Subject: Folding camera drone for beginners

Hello,

We sell toys and gadgets under our own brand and have them made under contract. For next season we want a folding quadcopter with a camera, for people who have never flown one. We plan on 50,000 a year.

It travels in a bag. Folded, with its battery in, it must fit a pouch of 155 x 140 x 70 mm. Ready to fly it should cover no more than 330 x 280 mm, rotors included, and weigh no more than 190 g. It flies indoors, and outdoors on calm, dry days, from smooth ground. One charge should give 12 minutes in the air.

The phone shows live 720p video. The view must be adjustable from level to straight down, but it need not change during a flight. Beginners fly into walls, so the craft should notice a light-coloured wall at half a metre ahead, behind and on either side.

It will be handled roughly. Each arm must take a hard landing of 5 N upward at its rotor, and a 10 N sideways push at the same place against the end of its travel. An open arm must not fold in flight, yet 5 N at its end should be enough to fold it by hand.

Owners change the battery without tools and the blades with the 1.3 mm hex key that we already pack. The battery charges from our standard USB Micro-B lead, within three hours. We will offer clip-on rotor guards later, so please leave a place for one at each rotor.

Our service desk opens returned craft, so the body must come apart and go back together without damage.

Please send us your proposal.

Kind regards,
Product manager

**Design reasoning**

## What the brief fixes

The design mass is 164 g, or 1.61 N, so each of four rotors carries 0.40 N in hover. Twelve minutes decides the rotor and the cell. The pouch decides how the arms fold. The arms' worst loads are 5 N up and 10 N sideways, about 75 mm from the hinge: 0.38 N·m of bending and 0.75 N·m against a stop.

## Large rotors in a small pouch

Large, slow rotors save power but need long arms. I choose 118 mm rotors on arms of 75 mm in front and 74 mm behind.

| Question | Chosen | Alternative and why it loses |
|---|---|---|
| Rotor size | 118 mm | 80 mm needs 118/80 = 1.48 times the shaft power for the same lift. The motors' 5 A becomes 7.4 A, and 1.2 Ah lasts under 9 minutes. |
| Folded arms | Two levels, 23 mm apart | On one level the arms cross, as the hinges are only 61.5 mm apart. Arms cut to half of that put left and right motors at most 107 mm apart, so 118 mm rotors collide. |
| Wall sensing | Turret above the rotors | Sensors in the body's sides look into arms and blades. |
| Camera tilt | By hand, held by friction | A servo adds mass for a movement that the brief does not ask for in flight. |
| Battery | Slides out of the tail | A hatch below would displace the rear hinges and video board. |

The front arms swing 112° and the rear ones 88°. Open, the motors stand 175 mm apart across and 127 mm lengthwise, so the discs cover 293 x 245 mm. The front discs just overlap the shoulders in plan, but the blades pass more than 3 mm above them.

The front arms carry long legs that stand in the rear arms' way. They therefore open first and close last.

## Torque, current and minutes

Each rotor is driven directly by a bought 1503 brushless outrunner of 3,800 rpm/V, which gives 60/(2π x 3,800) = 2.5 mN·m per ampere.

| State | Speed | Torque needed | Motor's rating |
|---|---|---|---|
| Hover, 0.40 N | 8,100 rpm | 3.5 mN·m | 5 mN·m continuous |
| Full throttle, 0.67 N | 10,500 rpm | 6 mN·m | 9 mN·m peak |

Full throttle exceeds the continuous rating, so it is for short bursts. The controllers must end these in time; how soon has to be worked out before release. Two ball bearings carry each shaft.

In hover the craft draws about 6 A, electronics included. 1.2 Ah / 6 A = 0.2 h, which is 12 minutes and uses the whole charge. One 3.7 V, 1,200 mAh pouch cell is the first choice, but landing with a tenth left it gives only 0.9 x 12 = 10.8 minutes. Before release the cell must grow beyond 1.2 / 0.9 = 1.33 Ah, since it also lifts its own added mass, and the case and bay must grow with it, toward the tail. A timed hover must settle its size, as the 6 A is only calculated.

Each blade swings on a shoulder screw, is pulled straight by spin, and stows over the arm. Diagonal rotors turn alike, so there are two hands of blade.

## An arm that stays open but folds by hand

The arm turns on a moulded 5 mm pin. An acetal ring above its hub carries thrust and landing loads. The rear pins are also held at the top by the lower shell.

If the pin alone takes the landing, it sees 5 N x 75 mm / 12.3 mm³ = 31 MPa, close enough to ABS's yield of about 40 MPa to need a test. The pin's sharp root raises this further: before release it needs a radius, and a thicker pin if the new sum nears yield. The neck's roof is 1.6 mm thick and haunched onto both walls.

A lug under the root makes both stops. A 10 N push puts 750 N·mm / 5.2 mm = 144 N on it. Over a 2.55 x 2.05 mm face that is 28 MPa. The pin takes about 150 N in return, halfway up the hub: 150 N x 2.9 mm / 12.3 mm³ = 35 MPa.

The detent costs no extra piece: the arm's cover ends in a sprung tongue whose nose clicks over a ramp on the body. At an estimated 12 N/mm, a 1.2 mm lift on a 45° flank with friction 0.3 takes 12 x 1.2 x 1.86 = 27 N at 9 mm radius. That is 240 mN·m, or 3.2 N at the motor. With the arm open the tongue stays lifted 0.4 mm, which presses the arm onto its stop and takes out its play.

## Seeing over the blades

The front blades reach z = 49.7 mm above the ground. The turret's four infrared ports are centred at 55 mm, so each looks out level above them. One receiver sits under a dome whose small lenses bend level echoes downward. Walls inside the cap keep each emitter's light from the receiver. The dome tops out at 61 mm.

The camera turns on two 4 mm trunnions. O-rings of 1 mm section, squeezed into 0.8 mm gaps, hold the setting. Part of the way down, the hood's lower edge passes the ground with only about 1 mm to spare; pointing straight down, the hood clears it by about 2 mm. That is at rest: the arms' bending in a hard landing must be worked out, and the legs lengthened to suit.

## Pieces and how they are made

At 50,000 a year every plastic piece is injection moulded. That asks for even walls of about 1.1 mm and 1° of draft. Windows in the shells run out to the rim, so the core forms them without slides; most of these shut-offs lean 3°.

| Pieces | Material | Process |
|---|---|---|
| Shells, belly cover, tray, arms, covers, turret cap and base, battery case and lid, yoke and its caps, camera housing, button | ABS | Injection moulding |
| Light bar, turret windows and dome, camera face | PC | Injection moulding |
| Blades A and B | PA6 | Injection moulding |
| Hinge rings | Acetal | Injection moulding |
| Blade screws | Steel C10C | Cold heading, rolled thread |
| Circuit boards | FR4 | Etched, placed, reflowed |
| Motors, cell, camera module, connectors, switch, O-rings, other screws | – | Bought |

The arms are curved and handed, so four arms and four covers each need their own cavity.

## Leads through moving hinges

Three leads run from each motor along the arm's channel, round the hub and out by a window that stays inside the hull through the whole swing. A free loop there takes up the movement. Combs on the tray grip the leads before they are soldered to the flight board. The camera's ribbon hangs in a loop behind the tilt axis.

## Building and opening it

1. Fit motors, leads and covers to the arms.
2. Screw the finished camera and yoke under the nose, then hang the front arms.
3. Hang the rear arms on the belly cover, draw their leads up and screw the cover on.
4. Fit tray, flight board, lamps and light bar.
5. Plug in the turret, which is already on the upper shell, and close the shell with six screws from below.
6. Fit the blades and slide in the battery.

The turret lead is 80 mm long, so the open shell can lie beside the body while plugged in.

## Check against the brief

| Target | Verdict |
|---|---|
| Folded 155 x 140 x 70 mm | Met: about 136 x 122 x 61 mm, which leaves 19 mm of length for the larger battery |
| Open 330 x 280 mm | Met: 293 x 245 mm |
| 190 g | Met: 164 g, which leaves 26 g for the larger cell and its case |
| Indoors, and outdoors when calm and dry | To be flown: full throttle lifts 4 x 0.67 = 2.7 N against 1.61 N |
| 12 minutes | Missed: 12 calculated, with no reserve; 10.8 with a tenth left |
| 720p live video | To be tested: the chosen module gives 720p, but the radio link must carry it |
| View from level to straight down | Met: 90° between stops |
| Light wall at 0.5 m, four sides | To be tested, also in sunlight: estimated 0.6 m for a white wall; a duller one may need stronger emitters |
| 5 N landing | To be tested: up to 31 MPa in the pin, and more at its sharp root |
| 10 N sideways | To be tested: 28 MPa on the lug, 35 MPa in the pin and more at its root |
| Stays open, folds at 5 N | To be tested: starts to yield at an estimated 65 mN·m, seven times the motor's peak, and folds at 3.2 to 4 N |
| Battery without tools | Met: thumb latch |
| Blades with 1.3 mm key | Met: the blade screws have 1.3 mm hex sockets |
| Micro-B, three hours | To be tested: 1.2 Ah / 0.6 A = 2 h, plus the slow end of the charge; the larger cell makes the 2 h at least 2.2 h |
| Place for guards | Met: a round seat with a 5.4 mm notch on each pod |
| Opens for service | Met for the upper shell: six screws. Missed for the belly cover and the front arms: the rear motors' six leads must be unsoldered to take the cover off, and three leads to take off each front arm. Before release each lead needs a plug of its own that carries the motor's full current, and the lead ducts must let these through one by one, as a three-pole plug won't pass between battery and hull |
| 50,000 a year | Processes suit it; not costed |

The model doesn't have the changes needed before release yet: it still has the 1.2 Ah cell with its case and bay, and it lacks the plugs on all the motors' leads, the ducts that let the rear ones through and the radii on the pins. Until the plugs are in, changing a front arm means unsoldering three leads, and a rear arm six.

I accept these trade-offs:
- The rear blades turn only 22 to 27 mm above the ground, so long grass will stop them.
- The camera is not stabilised.
- Switched off, the craft still draws an estimated 70 µA. A pack flown down to a tenth lasts about ten weeks in it.
- A few mould shut-offs, on steps of about 2 mm or less, stay upright and will wear sooner than the leaning ones.

design.py (build123d, millimetres) builds the pieces and their assembly, and ends with product, the parts list, where each made piece names the folder of its shop programs. Its other words: bodies: what moves as one, the first standing still; joins: how the copies of a body hold; joints: a tree, each at 0 in the pose drawn; after: joints that move first; holds_by: the pair that keeps a setting, or hand, or load; lifted: off the floor for this move; stops: copies that meet at the end of a range; followers: pushed along until they touch; cables: drawn only; order: each copy with the way it comes from, and how far; show: about six seconds of the product at work; comes_out: pulls right out; limbs: a latch, tab or flap that bends as part of its piece; yearly: how many are made in a year; spec: the ratings, loads, sizes and flows of such a product; drives: what moves each axis; balances: it walks, flies, swims or balances. Part 1 of 3:

FILE: design.py
"""Folding camera quadcopter, folded. x runs across, y from nose to tail, z up from the floor."""
import functools
import math

from build123d import *


WALL = 1.1
DRAFT = math.tan(math.radians(1))
SHUT_OFF = math.tan(math.radians(3))  # the edges of notches and windows, where the mould's halves shut on each other
COVE = 0.5  # the radius of inside corners between walls
GATE_ROOM = 0.6  # beside a fit, for what is left of the gate
PLAY = 0.1  # a side, in moulded fits

# Tapping screws 1.7 in moulded bosses
SCREW_D, PILOT_D, CLEAR_D, WELL_D, BOSS_D = 1.7, 1.35, 1.9, 3.7, 3.4

# Body. Outlines are right halves, from nose to tail; a third number rounds the corner.
SEAM_Z = 31.5  # upper shell on lower shell
TAIL_Y = 54.5
NOSE = [(0, -70.2), (8, -69.5), (14.2, -67.7), (19.5, -64.4), (25, -58.4), (30.2, -50)]
BROW = [4.6, 4.6, 4.4, 3.6, 2.2, 0.3]  # how far the nose leans back above the light bar
CHIN = [2.2, 2.2, 2, 1.4, 0.4, 0]  # and below it, at the seam
CHAMFER = [6.4, 6.4, 5.6, 4, 2.2, 1.4, 2.2, 2.2, 0.8, 0.8, 0.8, 0.8, 0.1]  # the lower shell's edge at each corner, from the nose round to the tail
BROW_Z = (36.5, 45.5)
WAIST_X = 21
SHOULDER = [(30.3, -19.8), (27.8, -15.6), (WAIST_X, -7)]
HIP = [(WAIST_X, 27.5), (25.2, 32), (25.2, 42), (20.8, TAIL_Y)]
# Top of nose and shoulders: y, height along the middle, height at the outer edge
FORE_TOP = [(-73, 37.6, 38.4), (-68.5, 38.8, 39.5), (-62, 40.2, 41), (-55, 41.2, 42.1), (-46, 41.9, 42.8), (-32, 42.7, 43.5), (-19, 42.8, 44.1), (0, 42.8, 44.1)]
# Spine: y, half width of the deck, height of its edge, crown, then x and z of the bevel's lower edge
SPINE = [(-57, 16.2, 40.3, 0.1, 17.2, 39.6), (-46, 16.7, 43.1, 1.6, 19.6, 41.5), (-31, 16.9, 44.2, 1.3, 20.2, 42.3), (-14, 16.6, 44.7, 1.1, 19.9, 42.5),
         (4, 15.6, 44.9, 0.9, 18.4, 42.7), (24, 14.2, 44.2, 0.8, 16.3, 42.8), (40, 13, 43.2, 0.7, 14.6, 42.2), (56, 11.8, 41.9, 0.7, 13, 41.2)]
FLANK_Z = 36.5  # where the flank turns upright
BROW_BLEND, RIM_BLEND = 0.8, 0.35  # round the top of nose and shoulders; round the grille and the sunk deck
HIP_TOP = [(15.9, 24, 42.7), (13.1, 53.5, 41.2), (23, 31, 37.4)]  # three points of the facet
GRILLE = [(15.6, -55.6, 0.6), (13.2, -46.2, 1.8)]
GRILLE_FLOOR = (40, 41.5)  # front, back
LATTICE_PITCH, LATTICE_RIB, LATTICE_HIGH, LATTICE_ANGLE = 4, 0.9, 0.9, 42
NOSE_SEAM = [(16.6, -54.9), (31, -44.3)]
SCOOP = [(10.9, 12, 0.5), (9.4, 52.6, 1)]  # the sunk rear deck
SCOOP_FLOOR = (45.6, 40.2)
SCOOP_RIBS = [(-5.5, 30), (0, 20), (5.5, 30)]  # x, front end
ARM_SLOT = (-38.3, -6.7, 39.8)  # at its top: from y, to y, z
BAR_TOP = (37, 38.9)  # light bar: height in the middle, at the ends
BAR_END = [(34.6, -63), (21.6, -54.2)]  # the ends stand upright below their points
BAR_CREST_Z, BAR_PROUD, BAR_T = 33.6, 0.6, 2

# Lower shell and belly
SHELF_Z, TUB_Z, BELLY_Z = 27.4, 17.4, 7.4
TUB_X, TUB_FRONT = 16.3, -40
TUB = [(TUB_X, TUB_FRONT, 3), (TUB_X, 24, 3), (22, 31.5, 3), (22, 43, 2.5), (TUB_X, 47.2, 1), (TUB_X, TAIL_Y - 0.2)]
BELLY = [(TUB_X, TUB_FRONT, 4), (TUB_X, 24, 3), (20.8, 30, 3), (20.8, 36, 3), (12, 43, 3), (12, 52.5, 4)]
NOSE_SCREW, NOSE_WELL_Z = (22.7, -48.5), 22.5
SHELL_SCREWS = [NOSE_SCREW, (18.5, -9), (18.4, 50.3)]
TRAY_SCREWS = [(17.6, 4), (18.3, 35.6)]
BELLY_SCREWS = [(9.5, -33), (6, 46.5)]
BAR_SCREW = (8, -60)
DUCT = (17.2, 30.6)  # the rear motor leads climb here
NOTCH_R = 1.5  # the lower corners of the rear arms' notches, which take a landing
VIDEO_DUCT_Y, BULKHEAD_Y, BELLY_WELL_Z = -26, -14, 10.2
LIPS = [(NOSE[-1][0], -46, -40), (WAIST_X, 10, 24), (HIP[1][0], 34, 40)]  # the wall's x, from y, to y
LAMP, LAMP_TURN, LAMP_Z, LAMP_BOARD = (18.2, -57.6), 45, 29.6, (9, 8, 1)
LAMP_LEADS = (3, 2.4)

# Battery
BATTERY_W, BATTERY_Y, BATTERY_Z = 29.6, (-12, 62.5), (18.6, 30.7)
CASE_WALL, LEAD_IN = 1, (1.3, 0.7)  # the chamfers of the lid's nose and the bay's mouth: long, deep
GRIP_RIBS, GRIP_RIB = (56, 58, 60), (1, 0.6)  # on the end that stands out of the tail: their y; wide, high
CELL, CELL_Y, PARTITION_Y = (26, 52, 8.5), -4, 49.2
PLUG_W, PLUG_Z, PLUG_PITCH, PLUG_PIN, PLUG_TAIL_Y, SOCKET_L, SOCKET_FLANGE = 9, 25.7, 4.6, 1.6, -16, 5.2, (1, 2.2)  # flange: wide, its back from the mouth
LATCH_W, LATCH_T, LATCH_ROOT, LATCH_BARB, LATCH_TIP, LATCH_CATCH, LATCH_ANGLE = 9, 1.6, 41.5, 49.8, 62, 0.7, 7.4
LATCH_PAD, LATCH_STOP_Z = 1.6, 26.4  # height of the thumb pad's ribs; the notch's floor under the tongue
CHARGE_BOARD, CHARGE_AT, USB_X, USB_W = (27, 11, 0.8), (0, 55.8, 22.6), 8.7, 8.4  # USB Micro-B socket, 8 over its flared mouth
CHARGE_LEADS = [(-12.1, y) for y in (-3.3, -1.1, 1.1)]  # cell, ground, thermistor

# Tray and boards
TRAY_Z, TRAY_X, TRAY_Y = 31, 14.6, (-19, 53)
FLIGHT_BOARD, FLIGHT_AT = (28, 66, 1), (0, 14, 34.8)
FLIGHT_SCREWS = [(11.2, -0.6), (11.2, 44)]
BUTTON_Y, BUTTON_D, SWITCH_TOP, PLUNGER_D = 5.4, 6, 45.3, 3.5
FLIGHT_POSTS = [(2, BUTTON_Y), (12.4, 19)]
PHASE_X, PHASE_PITCH, PHASE_Y, PHASE_WIRE = 8.9, 3.6, {"front": -12.5, "rear": 29}, 1.1  # the plated holes that the motor leads are soldered into
COMBS = {"front": (10, -20), "rear": (15, PHASE_Y["rear"])}  # on the tray; each slot pinches one motor lead just before its solder joint
COMB_T, COMB_SLOT, COMB_PITCH, COMB_Z = 1.3, 1, 2.1, (38, 39.6)
SOCKETS = {"turret": (0, -7.4), "lamp": (-9.6, 6.2), "video": (9.6, 6.2), "antenna": (0, 45.4)}  # their mouths
VIDEO_BOARD, VIDEO_AT, VIDEO_SCREWS = (24, 46, 0.8), (0, 3, 12.2), [(-9, -7.5), (9, 5)]
VIDEO_SOCKETS = {"ribbon": (0, -19.4), "lead": (6.5, -8), "antenna": (0, 22)}

# Turret
TURRET_Y, TURRET_Z, TURRET_EDGE_Z, TURRET_CROWN = -20.3, 51.5, 58.7, 0.8
HEAD, EAR, EAR_Z, NECK, NECK_Z = (12.3, 15, 7), (15.3, 5, 2), 58, (11.2, 8.4, 5.5), 44
PORT_Z, PORT_D, PORT_HOLE, PORT_PROUD = 55, 5.7, 3.2, 1.2
DOME_D, DOME_HOLE, DOME_Z, TOP_Z = 5.4, 4, 59.3, 61
DOME_SPIGOT, DOME_BORE = 0.8, (2, 1.3)  # under the dome: long; the bore in it: across, deep
TURRET_BOARD, TURRET_BOARD_Z = (20, 25, 0.8), 53.2
LENSLET, LENSLETS = (0.9, 0.16), [(0, 1), (18, 6), (36, 12)]  # on the dome: radius, height; each ring's angle from the top and count
NECK_SCREW_X, CAP_SCREWS = 7.5, [(5, 10.3), (-5, -10.3)]
EMITTER_AT, RECEIVER_ROOM, BAFFLE = (8.6, 10.6), (2.9, 4.3), 1  # x of the side emitters, y of the others; half sizes; wall

# Camera
TILT_Y, TILT_Z, TILT = -55.2, 14.6, 90
CAMERA_X, CAMERA_R = 11.5, 9.2
HOOD = [(9.1, -8.6, 1.2), (11.3, -5.9, 1.5), (11.3, 8.9, 3)]  # x, z about the tilt axis
HOOD_LEAN, HOOD_Y, FACE_Y, LENS_D, LENS_BEZEL = 6, -11.7, -8.4, 4.4, (6.4, 0.4)
FACE = [(7.9, -6.9, 1), (9.4, -5, 1.5), (7.1, 6.8, 1.5)]
TRUNNION_D, ORING_GAP, CAMERA_SCREW_X, MODULE = 4, 0.8, 7.7, (8.5, 4.5)
CHEEK_X, CHEEK_R, CHEEK_SCREW_Z = (CAMERA_X + ORING_GAP, 15.5, 19.3), 9.6, 5.5
YOKE_SCREW, FLANGE_T, STOP_Y, STOP_R = (15.5, -43), 2, 2, 11
ANCHOR, ANCHOR_Z, GUSSET = (13.9, -53), 29.8, (1.3, 6, 4)  # the yoke's front screws, driven from inside; the flanges' gussets: thick, deep at root and end

# Arms. Heights are counted from the root's underside.
ARMS = {"front": dict(hinge=(22.5, -21), motor=(33.4, 53.5), heading=-2, z=SEAM_Z + 0.3, swing=112, elbow=55, skirt=-2.2, hand=1, window=245),
        "rear": dict(hinge=(18.5, 40.5), motor=(48, -27.5), heading=193, z=BELLY_Z + WALL + 0.3, swing=88, elbow=52, skirt=-4.3, hand=-1, window=197)}
ROOT_R, ROOT_H, BEAM_X, BEAM_H, RAIL_X, RAIL_Z = 6.5, 7.7, 4.8, 9.5, 6.2, -1.9
POD_R, POD_H, DECK_Z, CLIP_R, CLIP_OUT, CLIP_Z, CLIP_W = 10.6, 5.2, 3.8, 10.1, 1.8, 3.5, 5.4
PIN_D, SPIGOT, RING_SEAT_R, RING_Z, RING_T = 5, (3.8, 3), 5, 5.5, 1.6
RING_FOOT = RING_Z + 0.03  # the pin's shoulder
HUB_D, END_PLAY = 7.1, 0.15
NECK_ROOF, NECK_RUN_OUT = 1.6, 7  # the neck's haunched roof: thick, and the length over which it runs out at the elbow
LUG, LUG_DEEP, BLOCK_WIDE = (272, 322), 2.2, 45  # the stop lug under the root: from, to (degrees), deep; the blocks that it meets, in degrees
LEAD_WINDOW = (42, 3.8)  # in the back of the root, where it stays inside the hull: degrees at its top, high
# Detent: the arm's cover ends in a tongue, whose nose clicks over a ramp on the body at each end of the swing
TONGUE_T, TONGUE_TIP_T, TONGUE_L, TONGUE_HEEL = 2.3, 1.4, 14, 5  # thick at root and tip; from the nose to the bearers, and from these to the screw
CLICK_R, CLICK_SPAN, CLICK_DEEP, CLICK_LAND = 8.8, (6.8, 10), 1.35, 0.8  # the nose
CLICK_FLANK, RAMP_LEAD, RAMP_REACH = 45, 30, (8, 10)  # the ramps: holding flank and lead-in in degrees; outer radius, folded and open
CLICK_LIFT, CLICK_PRELOAD = (0.8, 1.2), 0.4  # over the ramp, folded and open; what stays of it with the arm open. The arm's play takes 0.1 of each
COVER_T, COVER_SCREW_X, COVER_SCREW = WALL, 1.5, 16  # from the motor
COVER_HALF = BEAM_X - WALL - 0.15
POD_SCREW_R, POD_SCREWS, EAR_D = 8.2, (43, 137), 3.7
LEGS, LEG_OUT = {"front": (10.6, 7.8), "rear": (9, 7.6)}, {"front": 2, "rear": 0}  # across at the top and at the floor; offset from the motor

# Motor 1503 and blades
BELL_D, BELL_Z, BELL_H = 18.2, 3.1, 6.4  # above the deck
MOUNT_D, MOUNT_AT, MOTOR_THREAD, BASE_D, BASE_T, SHAFT_D, BEARING = 9, (90, 210, 330), 1.6, 13, 2.2, 2, (5, 2)
PIVOT_X, BLADE_ROOT_D, BLADE_ROOT_H, BLADE_BORE_H = 5, 5.9, 4.5, 3
SHOULDER_D, BLADE_HEAD, RUN_OUT = 2.4, (4.2, 0.9), 0.4
# Blade: span, leading edge, trailing edge, height of each
BLADE = [(1.6, -2.1, 2, 3.2, 1.5), (5, -5.1, 4.1, 3.9, 1), (10, -6.5, 6.5, 4.2, 0.7), (18, -6.5, 8.1, 4.2, 0.4), (28, -5.9, 8.4, 3.9, 0.5),
         (38, -5.1, 7.2, 3.4, 0.9), (47, -4, 5, 2.9, 1.3), (54, -2.3, 2.3, 2.4, 1.7)]
BLADE_T, BLADE_EDGE, CAMBER = 0.95, 0.6, 0.04
# Where each stowed blade points, from +x: inner, outer
STOWED = {("front", 1): (270, 266), ("front", -1): (265, 269), ("rear", 1): (97, 100), ("rear", -1): (94, 94)}


# ---------------------------------------------------------------- outlines and solids
def both(half):
    """A right half and its mirror image, anticlockwise."""
    return [*half, *[(-p[0], *p[1:]) for p in reversed(half) if p[0]]]


def pairs(*points):
    return [(side * x, y) for x, y in points for side in (1, -1)]


def oblong(x, y, r=0, at=(0, 0)):
    return [(at[0] + i * x, at[1] + j * y, r) for i, j in ((1, -1), (1, 1), (-1, 1), (-1, -1))]


def span(x0, x1, y0, y1, r=0):
    return oblong((x1 - x0) / 2, (y1 - y0) / 2, r, ((x0 + x1) / 2, (y0 + y1) / 2))


def polar(r, angle, at=(0, 0)):
    return at[0] + r * math.cos(math.radians(angle)), at[1] + r * math.sin(math.radians(angle))


def corners(points):
    for k, p in enumerate(points):
        a, c, b = (Vector(*q[:2]) for q in (points[k - 1], p, points[(k + 1) % len(points)]))
        yield c, (c - a).normalized(), (b - c).normalized(), p[2] if len(p) > 2 else 0


def inset(points, by):
    """An anticlockwise outline moved inward, by one amount or by one for each corner."""
    moved = []
    for k, (c, u, v, r) in enumerate(corners(points)):
        d = by[k] if isinstance(by, list) else by
        p = c + Vector(-u.Y - v.Y, u.X + v.X) * (d / (1 + u.dot(v)))
        moved.append((p.X, p.Y, r and max(r - math.copysign(1, u.cross(v).Z) * d, 0.25)))
    return moved


def outline(points, z=0, curved=0):
    """A closed wire at height z. The first `curved` points lie on one smooth curve."""
    runs = []
    for c, u, v, r in corners(points):
        c, turn = c + Vector(0, 0, z), math.radians(u.get_angle(v))
        cut = r * math.tan(turn / 2)
        runs.append([c - u * cut, c + (v - u).normalized() * r * (1 / math.cos(turn / 2) - 1), c + v * cut] if r else [c])
    if curved:
        runs[:curved] = [[run[0] for run in runs[:curved]]]
    edges = []
    for k, run in enumerate(runs):
        if len(run) > 1:
            edges.append(Edge.make_spline(run, parameters=list(range(curved))) if curved and not k else Edge.make_three_point_arc(*run))
        edges.append(Edge.make_line(run[-1], runs[(k + 1) % len(runs)][0]))
    return Wire(edges)


def tiers(points, *levels, curved=0):
    """A solid through one outline at several levels (z, inset)."""
    return Solid.make_loft([outline(inset(points, by), z, curved) for z, by in levels], ruled=True)


def prism(points, z0, z1, slope=0):
    """An outline drawn from z0 to z1, narrowing by slope on the way."""
    if slope:
        return tiers(points, (z0, 0), (z1, slope * abs(z1 - z0)))
    return Solid.extrude(Face(outline(points, z0)), (0, 0, z1 - z0))


def post(at, d, z0, z1, slope=0):
    """A round post or hole of diameter d at z0, narrowing by slope toward z1."""
    base, high = Plane((*at, z0), x_dir=(1, 0, 0), z_dir=(0, 0, z1 - z0)), abs(z1 - z0)
    return Solid.make_cone(d / 2, d / 2 - slope * high, high, base) if slope else Solid.make_cylinder(d / 2, high, base)


def boss(at, face, root, d=BOSS_D):
    return post(at, d, face, root, -DRAFT)


def turned(profile, angle=360, start=0):
    """A profile of (r, z) turned about z."""
    return Solid.revolve(Face(Plane.XZ * outline(profile)), angle, Axis.Z).rotate(Axis.Z, start)


def sector(r0, r1, first, last, z0, z1):
    return turned(span(r0, r1, z0, z1), last - first, first)


def across(profile, x0, x1):
    """A profile of (y, z) drawn along x."""
    return Plane.YZ * prism(profile, x0, x1)


def along(profile, y0, y1, slope=0):
    """A profile of (x, z) drawn along y."""
    return Plane.XZ * prism(profile, -y0, -y1, slope)


def one(shape):
    """The single solid of a boolean's result."""
    (solid,) = shape.solids()
    return solid


def inside_edges(part):
    """The edges at which two faces meet in an inside corner of more than 45 degrees."""
    first, found = {}, ShapeList()
    for face in part.faces():
        for edge in face.edges():
            other, middle = first.setdefault(edge, face), edge @ 0.5
            if other is not face and other.normal_at(middle).cross(face.normal_at(middle)).dot(edge % 0.5) > math.sin(math.radians(45)):
                found.append(edge)
    return found


def standing_on(part, z):
    """The inside edges that lie on the floor at z, or rise from it."""
    return inside_edges(part).filter_by(lambda edge: abs(edge.bounding_box().min.Z - z) < 0.01)


def round_floor(solid, r):
    return solid.fillet(r, solid.faces().sort_by(Axis.Z)[0].edges())


def mirrored(shape):
    return shape.mirror(Plane.YZ)


def two(shape):
    return [shape, mirrored(shape)]


# ---------------------------------------------------------------- skin: each form lies t inside the outer face
NOSE_POINTS = 2 * len(NOSE) - 1


def nose_plan(*flank):
    """The nose curve, then the right flank, the tail and the left flank."""
    return [*[(-x, y) for x, y in NOSE[:0:-1]], *NOSE, *both(flank)]


def nose_inset(plan, amounts, t):
    return [t + d for d in [*amounts[:0:-1], *amounts, *[amounts[-1]] * (len(plan) - NOSE_POINTS)]]


FORE_PLAN = nose_plan(*SHOULDER, (WAIST_X - 4, SHOULDER[-1][1] + 5))
LOWER_PLAN = nose_plan(*SHOULDER, *HIP)


def under_fore_top(t):
    """All that lies below the top of nose and shoulders."""
    sections = []
    for x, outer in ((-33, 1), (-20, 0.15), (0, 0), (20, 0.15), (33, 1)):
        top = [Vector(x, y, middle + outer * (edge - middle) - t) for y, middle, edge in FORE_TOP]
        feet = [Vector(x, p.Y, SHELF_Z - 5) for p in (top[-1], top[0])]
        sections.append(Wire([Edge.make_spline(top, parameters=[p.Y for p in top]), *Wire.make_polygon([top[-1], *feet, top[0]], close=False).edges()]))
    return Solid.make_loft(sections)


def spine(t, foot):
    sections = []
    for y, half, z, crown, bevel_x, bevel_z in SPINE:
        side = inset([(WAIST_X + (SEAM_Z - foot) * DRAFT, foot), (WAIST_X - (FLANK_Z - SEAM_Z) * DRAFT, FLANK_Z), (bevel_x, bevel_z), (half, z), (0, z + 2 * crown), (0, foot)], t)
        right = [Vector(side[0][0], y, foot), *[Vector(x, y, h) for x, h, _ in side[1:4]]]
        left = [Vector(-p.X, y, p.Z) for p in right]
        arch = Edge.make_spline([right[-1], Vector(0, y, z + crown - t), left[-1]], parameters=[0, 1, 2])
        sections.append(Wire([arch, *Wire.make_polygon([*left[::-1], *right], close=False).edges()]))
    return Solid.make_loft(sections)


def hip(t, foot):
    plan = [(WAIST_X - 8.4, HIP[0][1] - 9), *HIP[1:-1], (HIP[-1][0] - 0.88, TAIL_Y + 2.5)]
    block = tiers(both(plan), (foot, t - (SEAM_Z - foot) * DRAFT), (45, t + (45 - SEAM_Z) * DRAFT))
    a, b, c = (Vector(p) for p in HIP_TOP)
    up = (c - a).cross(b - a).normalized()
    facet = Solid.extrude(Face(Plane(a - up * t, z_dir=up) * outline(oblong(60, 60))), up * 30)
    return one(block.cut(*two(facet), prism(oblong(60, 90), 41.6 - t + 1.4, 60), along(oblong(12 + t / 4, 10, at=(0, 50)), 0, 70)))


def hollow(plan, floor, t):
    """A recess in the top, with a floor that slopes from the front to the back of its outline."""
    (y0, y1), (z0, z1) = (p[1] for p in plan), floor
    at = lambda y: z0 + (z1 - z0) * (y - y0) / (y1 - y0) - t
    return one(tiers(both(plan), (37, 0.4 - t), (48, -0.3 - t)) & across([(y0 - 3, at(y0 - 3)), (y1 + 3, at(y1 + 3)), (y1 + 3, 50), (y0 - 3, 50)], -30, 30))


@functools.cache
def upper_form(t):
    foot = SEAM_Z - (t > 0)
    lean = lambda z: t + (z - SEAM_Z) * DRAFT
    fore = tiers(FORE_PLAN, (foot, lean(foot)), (BROW_Z[0], lean(BROW_Z[0])), (BROW_Z[1], nose_inset(FORE_PLAN, BROW, t * 1.1)), curved=NOSE_POINTS)
    behind = across([(TAIL_Y - lean(25), 25), (70, 25), (70, 50), (TAIL_Y - lean(50), 50)], -40, 40)
    socket = tiers(oblong(*NECK, (0, TURRET_Y)), (NECK_Z - t, -0.2 - t), (48, -0.4 - t))
    fore = one(fore & under_fore_top(t))
    if not t:
        fore = fore.fillet(BROW_BLEND, fore.faces().sort_by(Axis.Z)[-1].edges())
    form = fore.fuse(spine(t, foot), hip(t, foot))
    return one(form.cut(behind, socket, hollow(GRILLE, GRILLE_FLOOR, t), hollow(SCOOP, SCOOP_FLOOR, t)))


def tail_y(z):
    """The lower shell's tail leans, since the mould shuts off on it across the battery's mouth."""
    return TAIL_Y - (SEAM_Z - z) * SHUT_OFF


def behind_tail():
    low, high = TUB_Z - 1, SEAM_Z + 2
    return across([(tail_y(low), low), (70, low), (70, high), (tail_y(high), high)], -30, 30)


@functools.cache
def lower_form(t):
    slopes = [c / (SEAM_Z - SHELF_Z) for c in [*CHAMFER[len(NOSE) - 1:0:-1], *CHAMFER, *CHAMFER[:len(NOSE) - 1:-1]]]
    levels = [(z, [chin + t * math.hypot(1, s) + (SEAM_Z - z) * s for chin, s in zip(nose_inset(LOWER_PLAN, CHIN, 0), slopes)]) for z in (SHELF_Z + t, SEAM_Z + 0.2 * (t > 0))]
    tub = tiers(both(TUB), (TUB_Z + t, t + 0.1), (SHELF_Z + t + 0.3, t - 0.08))
    shelf = tiers(LOWER_PLAN, *levels, curved=NOSE_POINTS)
    if t == WALL:  # ahead of the waist the rim leans out, and makes no notch
        tub, shelf = round_floor(tub, COVE), shelf.fillet(COVE, shelf.faces().sort_by(Axis.Z)[0].edges().filter_by_position(Axis.Y, 0, TAIL_Y))
    return one(shelf.fuse(tub))


@functools.cache
def belly_form(t):
    return tiers(both(BELLY), (BELLY_Z + t, t + 1.6), (BELLY_Z + 2.5 + t / 2, t + 0.3), (TUB_Z + (t > 0), t + 0.1))


def bar_window(play):
    """The light bar's room in the nose: it rises toward its ends, which point aft."""
    (middle, ends), x = BAR_TOP, 25
    r = (x ** 2 + (ends - middle) ** 2) / (2 * (ends - middle))
    above = Plane.XZ * post((0, middle + r + play), 2 * r, 45, 80)
    plan = both([(BAR_END[0][0], -78), *BAR_END])
    return one(tiers(plan, (SEAM_Z - 1, -play), (BAR_CREST_Z, -play), (41, 2.6 - play)) - above)


def bar_form(t):
    """The light bar's face, t further in."""
    return tiers(FORE_PLAN, (SEAM_Z - (t > 0), nose_inset(FORE_PLAN, CHIN, t * 1.05)), (BAR_CREST_Z, t - BAR_PROUD * (t == 0)), (40, t * 0.6 + 0.5), curved=NOSE_POINTS)


def arm_sizes(end):
    """An arm in its own frame, the beam along +y on the +x side of the hinge: motor, elbow, and the neck's radius and angle."""
    arm = ARMS[end]
    motor = (Vector(*arm["motor"]) - Vector(*arm["hinge"])).rotate(Axis.Z, -arm["heading"])
    x, elbow = abs(motor.X), motor.Y - arm["elbow"]
    r = (x ** 2 + elbow ** 2) / (2 * x)
    return x, motor.Y, elbow, r, math.degrees(math.asin(elbow / r))


def neck(end, profile, short=0):
    """A profile of (x from the centre line, z) swept from the hinge to the elbow."""
    x, _, elbow, r, angle = arm_sizes(end)
    return Pos(x - r, elbow) * turned([(r + u, z) for u, z, *_ in profile], angle - math.degrees(short / r), math.degrees(short / r) - angle)


def on_neck(end, s, off=0):
    """The point s along an arm's centre line from the hinge, and off to the outside of its bend."""
    x, _, elbow, r, angle = arm_sizes(end)
    past = s - r * math.radians(angle)
    return (x + off, elbow + past) if past > 0 else polar(r + off, math.degrees(past / r), (x - r, elbow))


def bearing_of(at):
    return math.degrees(math.atan2(at[1], at[0]))


def drum(r, low, high):
    """A pod's outer wall: radius r at the top, widest at the arm's lower edge."""
    widest = r + (high - RAIL_Z) * DRAFT * 1.5
    return turned([(0, low), (widest - (RAIL_Z - low) * 0.06, low), (widest, RAIL_Z), (r, high, 0.4), (0, high)], start=-90)


@functools.cache
def arm_form(end, t):
    x, y, elbow, _, _ = arm_sizes(end)
    low, skirt = -6 * (t > 0), ARMS[end]["skirt"]
    side = lambda z: BEAM_X - t - z * DRAFT
    root = post((0, 0), 2 * (ROOT_R - t - low * DRAFT), low, ROOT_H - t, DRAFT)
    bend = neck(end, both([(side(low), low), (side(ROOT_H - t), ROOT_H - t)]))
    eave = ROOT_H - 0.8 - t / 2
    arch = Wire([Edge.make_three_point_arc((side(eave), eave), (0, BEAM_H - t), (-side(eave), eave)),
                 *Wire.make_polygon([(-side(eave), eave), (-side(low), low), (side(low), low), (side(eave), eave)], close=False).edges()])
    beam = Solid.extrude(Face(Pos(x, elbow) * (Plane.XZ * arch)), (0, y - elbow, 0))
    fall = y - POD_R
    ramps = [(elbow + 7, BEAM_H + 0.2 - t), (elbow + 7, 15), (fall - 6, 15), (fall - 6 - t / 2, BEAM_H + 0.2 - t), (fall - t / 2 + 0.4, POD_H - 0.1 - t), (fall + 1.5, DECK_Z - 0.3 - t), (y + 1, DECK_Z - 0.3 - t), (y + 1, 16), (elbow - 1, 16), (elbow - 1, ROOT_H - t - 0.29)]
    bottom = RAIL_Z + low / 2
    rail = along([(x + u, z) for u, z in both([(RAIL_X - t, bottom), (RAIL_X - t - 0.05, RAIL_Z + 1 - t / 2), (BEAM_X - t - 0.3, 3.5 - 3 * t)])], elbow + 5 + t, y - 5)
    pod = post((x, y), 2 * (POD_R - t + (POD_H - low) * DRAFT), low, DECK_Z - t, DRAFT) if t else Pos(x, y) * drum(POD_R, skirt, POD_H)
    return one(root.fuse(bend, one(beam - across(ramps, x - 8, x + 8)), rail, pod).clean())


def blade_section(row):
    """Points along the blade's middle surface, with the thickness at each."""
    s, lead, trail, z0, z1 = row
    return [(Vector(s, -(lead + (trail - lead) * u), z0 + (z1 - z0) * u + 4 * CAMBER * (trail - lead) * u * (1 - u) * min(s / 12, 1)),
             BLADE_EDGE + (BLADE_T - BLADE_EDGE + 0.8 * max(1 - s / 14, 0)) * 4 * u * (1 - u)) for u in (0, 0.25, 0.5, 0.75, 1)]


@functools.cache
def blade_form():
    sections = []
    for row in BLADE:
        top, under = ([p + Vector(0, 0, way * t / 2) for p, t in blade_section(row)] for way in (1, -1))
        curves = [Edge.make_spline(points, parameters=list(range(5))) for points in (top, under[::-1])]
        sections.append(Wire([curves[0], Edge.make_line(top[-1], under[-1]), curves[1], Edge.make_line(under[0], top[0])]))
    return Solid.make_loft(sections)


@functools.cache
def head_form(t):
    """The turret's head, about its own middle."""
    low, high = TURRET_Z - (t > 0), TOP_Z
    box = tiers(oblong(*HEAD), (low, t), (high, t + (high - low) * DRAFT))
    r = (HEAD[1] + 1) ** 2 / (2 * TURRET_CROWN)
    crown = Solid.make_sphere(r - t, Plane((0, 0, TURRET_EDGE_Z + TURRET_CROWN - r), x_dir=(0, 1, 0), z_dir=(1, 0, 0)))
    ears = tiers(oblong(*EAR), (low, t), (EAR_Z - t, t + (EAR_Z - t - low) * DRAFT))
    return one(one(box & crown).fuse(ears).clean())


def hood_mouth(points, by=0, out=0):
    """An outline of (x, z) on the leaning plane of the hood's mouth."""
    return Pos(0, HOOD_Y - out) * Rot(HOOD_LEAN, 0, 0) * (Plane.XZ * outline(inset(both(points), by)))


@functools.cache
def camera_form(way, t):
    """The front (-1) or back (1) half of the camera, about the tilt axis."""
    waist = [(CAMERA_X - 1.4, -CAMERA_R, 1.4), (CAMERA_X, -CAMERA_R + 1.7, 1.5), (CAMERA_X, CAMERA_R, 3)]
    seam = Plane.XZ * outline(inset(both(waist), t), way * (t > 0))
    if way < 0:
        return Solid.make_loft([seam, Plane.XZ * outline(inset(both(HOOD), t), -FACE_Y - t) if t else hood_mouth(HOOD)], ruled=True)
    box = Solid.make_loft([seam, Plane.XZ * outline(inset(both(waist), t + 0.25), -CAMERA_R - 1)], ruled=True)
    return one(box & Plane.YZ * post((-0.3, 0), 2 * (CAMERA_R + 0.2 - t), -15, 15))


# ---------------------------------------------------------------- places
def arm_place(end, side):
    arm = ARMS[end]
    return Location((side * arm["hinge"][0], arm["hinge"][1], arm["z"]), (0, 0, side * arm["heading"]))


def handed(shape, end, side):
    """An arm's piece for the right (1) or left (-1) side."""
    return shape if side * ARMS[end]["hand"] > 0 else mirrored(shape)


def on_arm(end, side, x, y, z):
    return (arm_place(end, side) * Pos(x * side * ARMS[end]["hand"], y, z)).position


def motor_at(end, side, z=0):
    return on_arm(end, side, *arm_sizes(end)[:2], DECK_Z + z)


def pivot_at(end, side, k):
    """The inner (0) or outer (1) blade pivot, on the bell's top."""
    return motor_at(end, side, BELL_Z + BELL_H) + Vector(side * PIVOT_X * (2 * k - 1), 0, 0)


def blade_place(end, side, k):
    return Location(pivot_at(end, side, k) + Vector(0, 0, PLAY), (0, 0, STOWED[end, side][k]))


ROTORS = [(end, side) for end in ARMS for side in (1, -1)]
# Diagonal rotors turn alike, so the left blades are mirror images of the right ones
ANTICLOCKWISE, CLOCKWISE = [("rear", 1), ("front", -1)], [("front", 1), ("rear", -1)]
TILT_AT, TURRET_AT = Pos(0, TILT_Y, TILT_Z), Pos(0, TURRET_Y, 0)


# ---------------------------------------------------------------- body
SUBTRACT = Mode.SUBTRACT
SHELF_TOP, TUB_TOP, BELLY_TOP = SHELF_Z + WALL, TUB_Z + WALL, BELLY_Z + WALL
LID_Z, TRAY_TOP, FLIGHT_TOP, VIDEO_TOP = BATTERY_Z[1] - CASE_WALL, TRAY_Z + WALL, FLIGHT_AT[2] + FLIGHT_BOARD[2], VIDEO_AT[2] + VIDEO_BOARD[2]
REAR_RING_TOP = ARMS["rear"]["z"] + RING_FOOT + RING_T
PLUG_TAILS = pairs((PLUG_PITCH / 2, PLUG_TAIL_Y))


def arm_slots():
    return two(prism(span(WAIST_X - 1.35, 40, *ARM_SLOT[:2]), ARM_SLOT[2], SEAM_Z - 1, -SHUT_OFF))


def lattice():
    (_, y0, _), (_, y1, _) = GRILLE
    rise = (GRILLE_FLOOR[1] - GRILLE_FLOOR[0]) / (y1 - y0)
    with BuildSketch() as bars:
        with Locations((0, y0)), GridLocations(LATTICE_PITCH, 1, 13, 1):
            for way in (1, -1):
                Rectangle(LATTICE_RIB, 30, rotation=way * LATTICE_ANGLE)
        add(Face(outline(inset(both(GRILLE), -0.3))), mode=Mode.INTERSECT)
    layer = across([(y0 + dy, GRILLE_FLOOR[0] + dy * rise + dz) for dy, dz in ((-2, -0.3), (12, -0.3), (12, LATTICE_HIGH), (-2, LATTICE_HIGH))], -20, 20)
    return Solid.extrude(bars.sketch.face().moved(Pos(0, 0, 38)), (0, 0, 7)) & layer


def make_upper_shell():
    within = one(upper_form(WALL / 2).fuse(prism(oblong(40, 80), 25, SEAM_Z - 0.5)))
    (x0, y0), (x1, y1) = NOSE_SEAM
    groove = prism([(x0, y0 - 0.25), (x1, y1 - 0.25), (x1, y1 + 0.25), (x0, y0 + 0.25)], 39, 46) - under_fore_top(0.2)
    with BuildPart() as shell:
        add(upper_form(0))
        deck = shell.faces().filter_by_position(Axis.Z, NECK_Z, TOP_Z).sort_by(SortBy.AREA)[-1].edges()
        fillet([*deck.filter_by_position(Axis.Y, GRILLE[0][1], GRILLE[1][1] + 1).filter_by_position(Axis.X, -GRILLE[0][0], GRILLE[0][0]),
                *deck.filter_by_position(Axis.Y, SCOOP[0][1] + 8, SCOOP[1][1] + 1).filter_by_position(Axis.X, -SCOOP[0][0], SCOOP[0][0])], RIM_BLEND)
        add(upper_form(WALL), mode=SUBTRACT)
        add([*arm_slots(), bar_window(PLAY), *two(groove)], mode=SUBTRACT)
        add(lattice())
        add([prism(span(x - 0.65, x + 0.65, y, SCOOP[1][1] + 0.6), SCOOP_FLOOR[1] - 0.4, 47) & hollow(SCOOP, SCOOP_FLOOR, 0.4) & spine(0.2, SEAM_Z) for x, y in SCOOP_RIBS])
        vents = [span(a, b, SCOOP[1][1] - 1.9, SCOOP[1][1] - 0.6, 0.3) for a, b in ((1, 4.5), (6.5, 8.6))]
        add([v for vent in vents for v in two(prism(vent, 37, 42))], mode=SUBTRACT)
        # screw bosses
        add([boss(at, SHELF_TOP, 46) & within for at in pairs(*SHELL_SCREWS)])
        add([post(at, PILOT_D, SHELF_TOP, SHELF_TOP + 6) for at in pairs(*SHELL_SCREWS)], mode=SUBTRACT)
        # button, turret screws and turret lead
        add([post((0, BUTTON_Y), BUTTON_D + 0.4, 42, 48), *[post(at, CLEAR_D, 42, 45) for at in pairs((NECK_SCREW_X, TURRET_Y))], TURRET_AT * prism(oblong(4.6, 2.4, 1), 42, 45)], mode=SUBTRACT)
    return shell.part


def fan(r, first, last, z0, z1):
    """A sector about the hinge, between the two angles at z0, that widens toward z1 for a shut-off."""
    return prism([(0, 0), *[polar(r, first + (last - first) * k / 4) for k in range(5)]], z0, z1, -SHUT_OFF)


POCKET_Z, TRACK_Z, BASE_Z = -LUG_DEEP - 0.2, -CLICK_DEEP - 0.25, -LUG_DEEP - 0.2 - WALL


def click_angle(end):
    return bearing_of(on_neck(end, CLICK_R))


def click_sweep(end):
    return click_angle(end) - ARMS[end]["swing"] - 14, click_angle(end) + 14


def click_track(end):
    """The room that the detent's nose sweeps."""
    return sector(ROOT_R, CLICK_SPAN[1] + 1.2, *click_sweep(end), TRACK_Z, 1)


def ramps(end):
    """The folded and the open ramp. Each stands in the way of the nose as it leaves its seat, steep side toward it."""
    steep, gentle = (1 / math.tan(math.radians(angle)) for angle in (CLICK_FLANK, RAMP_LEAD))
    for way, turn, lift, preload, reach in zip((-1, 1), (0, ARMS[end]["swing"]), CLICK_LIFT, (0, CLICK_PRELOAD), RAMP_REACH):
        top, crest = lift - CLICK_DEEP, CLICK_LAND / 2 + (lift - preload) * steep
        near, far = crest - (top - TRACK_Z) * steep, crest + CLICK_LAND + (top - TRACK_Z) * gentle
        profile = [(near, BASE_Z), (far, BASE_Z), (far, TRACK_Z), (crest + CLICK_LAND, top), (crest, top), (near, TRACK_Z)]
        ramp = across([(way * u, z) for u, z in profile[::way]], HUB_D / 2, reach)
        yield one((ramp & post((0, 0), 2 * reach + 0.1, BASE_Z, 0)) - post((0, 0), 2 * ROOT_R - WALL, BASE_Z, 0)).rotate(Axis.Z, click_angle(end) - turn)


def base_hollows(end):
    """The pocket that the stop lug runs in, and the coring between the two stop blocks."""
    first, collar = LUG[0] - ARMS[end]["swing"], HUB_D / 2 + 0.15
    return [sector(collar, ROOT_R + 0.2, first, LUG[1], POCKET_Z, 1), sector(collar, ROOT_R - WALL, LUG[1] + BLOCK_WIDE, first + 360 - BLOCK_WIDE, POCKET_Z, 1)]


def hinge_pin(floor):
    """The pin that an arm turns on, on its base, with a spigot with two flats for the ring."""
    face, top = -END_PLAY, RING_FOOT + RING_T - 0.15
    with BuildPart() as pin:
        add([post((0, 0), 2 * ROOT_R, floor, face), post((0, 0), PIN_D, face, RING_FOOT, DRAFT * 0.6)])
        add(post((0, 0), SPIGOT[0], RING_FOOT, top) & prism(oblong(3, SPIGOT[1] / 2), RING_FOOT, top))
        add(post((0, 0), PILOT_D, top, 0.5, DRAFT * 0.6), mode=SUBTRACT)
    return pin.part


def at_hinges(end, *shapes):
    return [arm_place(end, side) * handed(shape, end, side) for side in (1, -1) for shape in shapes]


def battery_mouth():
    """The bay's opening, with a lead-in on its floor."""
    half, (long, deep), lip = TUB_X - WALL - 0.05, LEAD_IN, tail_y(TUB_TOP)
    return one(prism(span(-half, half, 50, 60), TUB_TOP, SEAM_Z + 1, -DRAFT).fuse(across([(lip - long, TUB_TOP), (lip, TUB_TOP - deep), (60, TUB_TOP - deep), (60, TUB_TOP)], -half, half)).clean())


def lamp_place(side):
    """On the middle of the lamp board's back, z toward the light bar."""
    turn = math.radians(LAMP_TURN)
    return Plane((side * LAMP[0], LAMP[1], LAMP_Z + LAMP_BOARD[1] / 2), x_dir=(math.cos(turn), side * math.sin(turn), 0), z_dir=(side * math.sin(turn), -math.cos(turn), 0)).location


def make_lower_shell():
    within, sunk = lower_form(WALL / 2), SHELF_TOP - 0.3
    lamp = Location((*LAMP, 0), (0, 0, LAMP_TURN)) * Pos(0, -LAMP_BOARD[2] / 2)
    with BuildPart() as shell:
        add(lower_form(0) - behind_tail())
        fillet(inside_edges(shell.part), COVE)
        add([lower_form(WALL), battery_mouth()], mode=SUBTRACT)
        hinge, level, (folded, opened) = ARMS["front"]["hinge"], ARMS["front"]["z"], ramps("front")
        add([pin & within.fuse(prism(oblong(40, 40), SEAM_Z, 50)) for pin in at_hinges("front", hinge_pin(sunk - level))])
        add(at_hinges("front", click_track("front")), mode=SUBTRACT)
        inside = within.fuse(prism(oblong(40, 40), level + TRACK_Z, 50)) & prism(oblong(hinge[0] + ROOT_R - 0.1, 40), SHELF_Z, 50)
        add([*at_hinges("front", folded), *[ramp & inside for ramp in at_hinges("front", opened)]])
        add(at_hinges("front", *base_hollows("front")), mode=SUBTRACT)
        add([boss(at, REAR_RING_TOP, TUB_Z + 0.3, 5.6) for at in pairs(ARMS["rear"]["hinge"])])  # these take the rear pins' upper ends
        add([boss(at, NOSE_WELL_Z, SHELF_Z + 0.3, WELL_D + 1.9) for at in pairs(NOSE_SCREW)])
        add([post(at, BOSS_D + 2.2, sunk, SHELF_TOP + 1.2) for at in pairs(NOSE_SCREW)])
        add([post(at, BOSS_D + 0.3, SHELF_TOP, SEAM_Z) for at in pairs(NOSE_SCREW)], mode=SUBTRACT)
        add([post(at, WELL_D + 0.15, NOSE_WELL_Z, SHELF_Z, DRAFT * 0.6) for at in pairs(NOSE_SCREW)], mode=SUBTRACT)
        for x, y0, y1 in LIPS:
            add(two(one(prism(span(x - 2.2, x - 0.4, y0, y1), SEAM_Z, sunk, -DRAFT) & within)))
            add(two(prism(span(x - 2.2, x - WALL - 0.15, y0, y1), SEAM_Z, SEAM_Z + 1.2)))
        # bulkhead with the battery plug's notch, and its gussets
        add(prism(oblong(TUB_X - 0.8, 0.5, at=(0, BULKHEAD_Y)), TRAY_Z, TUB_TOP - 0.3, -DRAFT * 0.6))
        add(prism(oblong(PLUG_W / 2 + PLAY, 2, at=(0, BULKHEAD_Y)), PLUG_Z, SEAM_Z, -DRAFT), mode=SUBTRACT)
        add(two(Solid.make_loft([outline(span(6.5, 7.9, BULKHEAD_Y - 8, BULKHEAD_Y), TUB_TOP - 0.3), outline(span(6.7, 7.7, BULKHEAD_Y - 1.5, BULKHEAD_Y), TRAY_Z - 0.5)], ruled=True)))
        fillet(inside_edges(shell.part).filter_by_position(Axis.Y, BULKHEAD_Y - 9, BULKHEAD_Y + 1).filter_by(lambda edge: edge.bounding_box().min.Z < TUB_TOP + 2 * COVE), COVE)
        # lamp holders
        add(two(one(lamp * prism(oblong(LAMP_BOARD[0] / 2 + 1.1, 1.6), SEAM_Z - 0.3, SHELF_Z, -DRAFT) & within)))
        add(two(lamp * prism(oblong(LAMP_BOARD[0] / 2 + PLAY, LAMP_BOARD[2] / 2 + PLAY), LAMP_Z, SEAM_Z)), mode=SUBTRACT)
        # bosses for tray, light bar, yoke and belly cover
        add([boss(at, TRAY_Z, floor) for place, floor in zip(TRAY_SCREWS, (sunk, TUB_TOP - 0.3)) for at in pairs(place)])
        add(two(prism(span(TRAY_SCREWS[1][0], TUB[2][0] - 0.7, TRAY_SCREWS[1][1] - 1.2, TRAY_SCREWS[1][1] + 1.2), SHELF_TOP, TUB_TOP - 0.3, -DRAFT * 0.6)))
        add([boss(at, SEAM_Z, sunk) for at in pairs(BAR_SCREW)] + [boss(at, SHELF_Z + 5.6, sunk) for at in pairs(YOKE_SCREW)])
        add([boss(at, BELLY_WELL_Z, TUB_Z + 0.3) for at in pairs(*BELLY_SCREWS)])
        fillet(shell.edges(Select.NEW), COVE)
        add([*[post(at, PILOT_D, TRAY_Z, SHELF_Z - 1, DRAFT * 0.6) for at in pairs(*TRAY_SCREWS)], *[post(at, PILOT_D, SEAM_Z, SHELF_Z - 0.1) for at in pairs(BAR_SCREW)],
             *[post(at, PILOT_D, SHELF_Z, SHELF_Z + 4.6, DRAFT * 0.6) for at in pairs(YOKE_SCREW)], *[post(at, PILOT_D, BELLY_WELL_Z, TUB_Z, DRAFT * 0.6) for at in pairs(*BELLY_SCREWS)],
             *[post(at, CLEAR_D, SHELF_Z - 1, SHELF_TOP + 1) for at in pairs(*SHELL_SCREWS)],
             *[post(at, CLEAR_D, REAR_RING_TOP, TUB_TOP) for at in pairs(ARMS["rear"]["hinge"])]], mode=SUBTRACT)
        add([post(at, 4.4, SHELF_Z - 0.1, level - 2.6, DRAFT) for at in pairs(hinge)], mode=SUBTRACT)
        # wells of the yoke's front screws, each tied to the boss behind it
        tie = Vector(YOKE_SCREW) - Vector(ANCHOR)
        add(two(Location((*ANCHOR, 0), (0, 0, bearing_of(tuple(tie)))) * prism(span(0, tie.length - 1, -0.5, 0.5), SEAM_Z, sunk, -DRAFT)))
        add([boss(at, SEAM_Z + 0.5, sunk, WELL_D + 1.9) for at in pairs(ANCHOR)])
        add([hole for at in pairs(ANCHOR) for hole in (post(at, WELL_D, ANCHOR_Z, SEAM_Z + 1), post(at, CLEAR_D, SHELF_Z, ANCHOR_Z))], mode=SUBTRACT)
        # ways for the leads, and windows in the bay's floor
        ways = [*[oblong(1.5, 2.1, 1.2, at) for at in pairs(DUCT)], oblong(4, 3.5, 1, (0, VIDEO_DUCT_Y)), *[oblong(3.5, 7, 1.5, (x, y)) for x in (-6, 6) for y in (2, 22)]]
        add([prism(way, TUB_Z - 1, TUB_TOP + COVE) for way in ways], mode=SUBTRACT)
    return shell.part


def belly_notches():
    y = ARMS["rear"]["hinge"][1]
    arm = prism(span(8.6, 32, y - 7.8, y + 7.8), BELLY_TOP, TUB_Z + 1, -SHUT_OFF)
    return [*two(arm.fillet(NOTCH_R, arm.edges().group_by(Axis.Z)[0].sort_by(SortBy.LENGTH)[2:])), prism(span(-7, 7, TUB_FRONT - 2, TUB_FRONT + 3), TUB_Z - 2.4, TUB_Z + 1, -SHUT_OFF)]


def make_belly_cover():
    with BuildPart() as cover:
        add(belly_form(0))
        add([round_floor(belly_form(WALL), 2 * COVE), *belly_notches()], mode=SUBTRACT)
        (x, y), level = ARMS["rear"]["hinge"], ARMS["rear"]["z"]
        fence = sector(ROOT_R - 1, ROOT_R + WALL + 0.2, LUG[0] - ARMS["rear"]["swing"] - 12, LUG[0] + 18, BASE_Z, BELLY_TOP - level)  # round the lug's pocket
        add(at_hinges("rear", hinge_pin(BASE_Z), fence, *ramps("rear")))
        # two ribs with round roots tie the bases together under the floor
        root, foot = WALL / 2 + (BELLY_Z - level - BASE_Z) * DRAFT, WALL / 2 + COVE + 0.1
        rib = both([(WALL / 2, level + BASE_Z), (root, BELLY_Z, COVE), (foot, BELLY_Z), (foot, BELLY_Z + 0.3)])
        add([Pos(0, y + dy) * across(rib, PIN_D / 2 - x, x - PIN_D / 2) for dy in (-4.5, 0)])
        add(at_hinges("rear", *base_hollows("rear")), mode=SUBTRACT)
        add([post(at, 4.4, level + BASE_Z, level - 2, DRAFT) for at in pairs((x, y))], mode=SUBTRACT)
        add([boss(at, BELLY_WELL_Z, BELLY_TOP - 0.3, WELL_D + 2) for at in pairs(*BELLY_SCREWS)] + [boss(at, VIDEO_AT[2], BELLY_TOP - 0.3) for at in VIDEO_SCREWS])
        add([post((x, VIDEO_AT[1] + y), 2, BELLY_TOP - 0.3, VIDEO_AT[2], DRAFT) for x, y in ((-10, 21), (10, 21), (10, -19))])
        for at in pairs(*BELLY_SCREWS):
            add([post(at, WELL_D, BELLY_Z, BELLY_WELL_Z - WALL), post(at, CLEAR_D, BELLY_Z, BELLY_WELL_Z)], mode=SUBTRACT)
        add([post(at, PILOT_D, VIDEO_AT[2], BELLY_Z + 0.65) for at in VIDEO_SCREWS], mode=SUBTRACT)
        with BuildSketch(Plane.XY.offset(BELLY_Z)):
            with Locations((0, -20), (0, 15)), GridLocations(3, 1, 5, 1):
                SlotOverall(14, 1.4, rotation=90)
        extrude(amount=WALL, mode=SUBTRACT)
    return cover.part


def tray_lead_in():
    (long, deep), y = LEAD_IN, TRAY_Y[1]
    return across([(y - long, TRAY_Z), (y + 1, TRAY_Z), (y + 1, TRAY_Z + deep), (y, TRAY_Z + deep)], -TRAY_X - 1, TRAY_X + 1)


def comb(end):
    """Stands on a foot beside the flight board; its slots are 0.1 narrower than the leads."""
    half, (floor, top) = 2 * COMB_PITCH - COMB_SLOT / 2, COMB_Z
    blank = prism(span(-half, half, -COMB_T / 2, 2), TRAY_Z, TRAY_TOP).fuse(prism(oblong(half, COMB_T / 2), TRAY_TOP, top, DRAFT * 0.6))
    slots = [prism(oblong(COMB_SLOT / 2, COMB_T, at=(k * COMB_PITCH, 0)), floor, top) for k in (-1, 0, 1)]
    return Location((*COMBS[end], 0), (0, 0, 90 * (end == "rear"))) * one(blank.cut(*slots))

def make_tray():
    """Roofs the battery bay, carries the flight board, grips the motor leads and takes the battery's latch."""
    with BuildPart() as tray:
        with BuildSketch(Plane.XY.offset(TRAY_Z)):
            add(Face(outline(span(-TRAY_X, TRAY_X, *TRAY_Y, 2))))
            for x, y in TRAY_SCREWS:
                with Locations((0, y)):
                    SlotCenterToCenter(2 * x, 3.9)
            with Locations(*pairs(*TRAY_SCREWS)):
                Circle(CLEAR_D / 2, mode=SUBTRACT)
            windows = [span(-PLUG_W / 2 - 1.4, PLUG_W / 2 + 1.4, TRAY_Y[0] - 2, BATTERY_Y[0] + 5, 0.8), span(-5, 5, LATCH_BARB - 5.5, LATCH_BARB + 0.2, 0.5), span(-8, 8, -4, 1.5, 2), span(-10, 10, 10, 23, 2), span(-10, 10, 26, 38, 2)]
            add([Face(outline(w)) for w in windows], mode=SUBTRACT)
        extrude(amount=WALL)
        add(prism(span(2 - TRAY_X, TRAY_X - 2, TRAY_Y[1] - 2.4, TRAY_Y[1]), TRAY_TOP, TRAY_TOP + LEAD_IN[1]))  # stiffens the bar that the latch catches on
        add(tray_lead_in(), mode=SUBTRACT)
        add([half for end in COMBS for half in two(comb(end))])
        add([boss(at, FLIGHT_AT[2], TRAY_TOP) for at in pairs(*FLIGHT_SCREWS)] + [boss(at, FLIGHT_AT[2], TRAY_TOP, 2) for at in pairs(*FLIGHT_POSTS)])
        add([post(at, PILOT_D, FLIGHT_AT[2], TRAY_Z, DRAFT * 0.6) for at in pairs(*FLIGHT_SCREWS)], mode=SUBTRACT)
    return tray.part


def make_light_bar():
    x, y = BAR_SCREW
    with BuildPart() as bar:
        add(bar_form(0) & bar_window(0))
        add(bar_form(BAR_T), mode=SUBTRACT)
        add(two(prism([(x + 2, y - 6), (x + 2, y + 2, 1.9), (x - 2, y + 2, 1.9), (x - 2, y - 6.8)], SEAM_Z, SEAM_Z + WALL)))  # ears
        add([post(at, CLEAR_D, SEAM_Z, SEAM_Z + WALL) for at in pairs(BAR_SCREW)], mode=SUBTRACT)
    return bar.part


def make_power_button():
    """Lies loose on the switch; its flange keeps it under the shell."""
    with BuildPart() as button:
        add(turned([(0, -2.2), (BUTTON_D / 2 + 0.8, -2.2), (BUTTON_D / 2 + 0.8, -1.15), (BUTTON_D / 2, -1.15), (BUTTON_D / 2 - 0.05, 1.2, 0.6), (0, 1.2)]))
        add(post((0, 0), PLUNGER_D + 2 * PLAY, -2.2, 0), mode=SUBTRACT)
    return button.part


# ---------------------------------------------------------------- arms and blades
def lead_window(end):
    wide, high = LEAD_WINDOW
    return fan(ROOT_R + 2.5, ARMS[end]["window"] - wide / 2, ARMS[end]["window"] + wide / 2, high, 0)


def pod_screws(end):
    return [polar(POD_SCREW_R, angle, arm_sizes(end)[:2]) for angle in POD_SCREWS]


def ear_reliefs(end):
    return [post(at, EAR_D + 2 * PLAY, COVER_T, -6, -DRAFT * 0.6) for at in pod_screws(end)]


def lead_slot(end):
    x, y, *_ = arm_sizes(end)
    return prism(span(x - 1.8, x + 1.8, y - POD_R - 0.8, y - BASE_D / 2 - 0.3), 1.5, DECK_Z + 0.2)


def cover_screws(end):
    """Near the pod and at the tongue's heel, each with the cover's thickness there."""
    x, y, *_ = arm_sizes(end)
    return [((x + COVER_SCREW_X, y - COVER_SCREW), COVER_T), (on_neck(end, CLICK_R + TONGUE_L + TONGUE_HEEL, COVER_SCREW_X), TONGUE_T)]


def motor_screws(end):
    return [polar(MOUNT_D / 2, angle, arm_sizes(end)[:2]) for angle in MOUNT_AT]


def neck_haunches(end):
    """Thickens the neck's roof and braces it on both walls, down to the ring seat's floor, which takes a landing."""
    x, _, elbow, _, _ = arm_sizes(end)
    wall, low, roof, top = BEAM_X - WALL, RING_Z - WALL, ROOT_H - NECK_ROOF, ROOT_H - WALL / 2
    arch = neck(end, both([(wall - (roof - low), roof), (wall, low), (wall + WALL / 2, low), (wall + WALL / 2, top)]))
    return arch - across([(elbow - NECK_RUN_OUT, low), (elbow + 1, low), (elbow + 1, top)], x - 10, x + 10)


@functools.cache
def arm_piece(end):
    x, y, *_ = arm_sizes(end)
    with BuildPart() as arm:
        add(arm_form(end, 0))
        add(Pos(x, y + CLIP_OUT) * drum(CLIP_R, ARMS[end]["skirt"], CLIP_Z))  # seat and notch for the guard's clip
        add(prism(span(x - CLIP_W / 2, x + CLIP_W / 2, y + POD_R + 0.3, y + 15), CLIP_Z - 3, CLIP_Z + 1), mode=SUBTRACT)
        add([arm_form(end, WALL), post((x, y), 2 * (POD_R - WALL), DECK_Z, POD_H + 1), lead_slot(end), *ear_reliefs(end)], mode=SUBTRACT)
        # window for the leads, haunches, hub, ring seat and stop lug
        add(lead_window(end), mode=SUBTRACT)
        add(neck_haunches(end))
        add([post((0, 0), 2 * ROOT_R - WALL, RING_Z - WALL, ROOT_H - 0.5), boss((0, 0), 0, RING_Z - WALL, HUB_D)])
        add([sector(HUB_D / 2 - 0.3, ROOT_R - 0.6, LUG[0] - 3, LUG[1] + 3, 0, RING_Z - 0.5), sector(HUB_D / 2 + 0.35, ROOT_R - 0.05, *LUG, -LUG_DEEP, 0)])
        add([post((0, 0), PIN_D + 2 * PLAY, 0, RING_Z, DRAFT * 0.6), post((0, 0), 2 * RING_SEAT_R, RING_Z, ROOT_H)], mode=SUBTRACT)
        # the tongue's bearers, cover bosses and motor mount
        add([boss(on_neck(end, CLICK_R + TONGUE_L, way * (BEAM_X - 1.5)), TONGUE_T, BEAM_H, 2.2) & arm_form(end, WALL / 2) for way in (1, -1)])
        for (u, v), face in cover_screws(end):
            add([part & arm_form(end, WALL / 2) for part in (boss((u, v), face, BEAM_H), prism(span(u, x + BEAM_X, v - 1.1, v + 1.1), face, BEAM_H, -DRAFT))])
            add(post((u, v), PILOT_D, face, 6.6), mode=SUBTRACT)
        add([post(polar(POD_R - 1.8, angle, (x, y)), 2.2, COVER_T, DECK_Z - 0.5) for angle in (90, 215, 325)])
        add([post(at, BOSS_D - 0.2, COVER_T, DECK_Z + 0.2) for at in pod_screws(end)])
        add([post(at, PILOT_D, COVER_T, DECK_Z + 0.2) for at in pod_screws(end)], mode=SUBTRACT)
        add([post(at, MOTOR_THREAD + 0.2, COVER_T, DECK_Z) for at in motor_screws(end)] + [post((x, y), 4.4, COVER_T, DECK_Z)], mode=SUBTRACT)
    return arm.part


@functools.cache
def cover_piece(end):
    """Closes the arm's channel from below; its leg stands on the floor, and its inner end is the detent's tongue."""
    x, y, elbow, _, _ = arm_sizes(end)
    half, (top, tip), floor, at = COVER_HALF, LEGS[end], -ARMS[end]["z"], (x, y + LEG_OUT[end])
    with BuildPart() as cover:
        add([prism(span(x - half, x + half, elbow, y), 0, COVER_T), post((x, y), 2 * (POD_R - WALL - PLAY), 0, COVER_T)])
        # tongue, tapering toward its tip, and nose
        (_, heel), _ = cover_screws(end)[1]
        add([neck(end, span(-half, half, 0, TONGUE_T), ROOT_R - 1), across([(elbow, 0), (heel + 5, 0), (heel + 5, COVER_T), (heel + 2, TONGUE_T), (elbow, TONGUE_T)], x - half, x + half)])
        start, root = (Vector(on_neck(end, s)) for s in (CLICK_R, CLICK_R + TONGUE_L - 4))
        run, rise = (root - start).length, TONGUE_T - TONGUE_TIP_T
        taper = Location(start, (0, 0, bearing_of(tuple(root - start)))) * along([(-run / 2, TONGUE_TIP_T - rise / 2), (1.5 * run, TONGUE_T + rise / 2), (-run / 2, TONGUE_T + rise)], -10, 10)
        add([taper, post((0, 0), 2 * CLICK_SPAN[0] - 0.2, 0, TONGUE_T)], mode=SUBTRACT)
        nose = both([(CLICK_LAND / 2, -CLICK_DEEP), (CLICK_LAND / 2 + CLICK_DEEP / math.tan(math.radians(CLICK_FLANK)), 0)])
        add(across(nose, *CLICK_SPAN).rotate(Axis.Z, click_angle(end)))
        add([post(screw, EAR_D, 0, COVER_T) for screw in pod_screws(end)])
        add(Pos(*at) * turned([(0, floor), (tip / 2, floor, 1.2), (top / 2, 0), (0, 0)]))
        add(Pos(*at) * turned([(0, floor + WALL), (tip / 2 - COVER_T + 0.05, floor + WALL, 0.5), (top / 2 - COVER_T + 0.05, COVER_T), (0, COVER_T)]), mode=SUBTRACT)
        add([post(screw, CLEAR_D, 0, TONGUE_T) for screw in [*dict(cover_screws(end)), *pod_screws(end)]], mode=SUBTRACT)
    return cover.part


def sided(piece, end, side):
    with BuildPart() as part:
        add(piece(end))
        if side * ARMS[end]["hand"] < 0:
            mirror(about=Plane.YZ, mode=Mode.REPLACE)
    return part.part


def make_front_arm_right():
    return sided(arm_piece, "front", 1)


def make_front_arm_left():
    return sided(arm_piece, "front", -1)


def make_rear_arm_right():
    return sided(arm_piece, "rear", 1)


def make_rear_arm_left():
    return sided(arm_piece, "rear", -1)


def make_front_cover_right():
    return sided(cover_piece, "front", 1)


def make_front_cover_left():
    return sided(cover_piece, "front", -1)


def make_rear_cover_right():
    return sided(cover_piece, "rear", 1)


def make_rear_cover_left():
    return sided(cover_piece, "rear", -1)
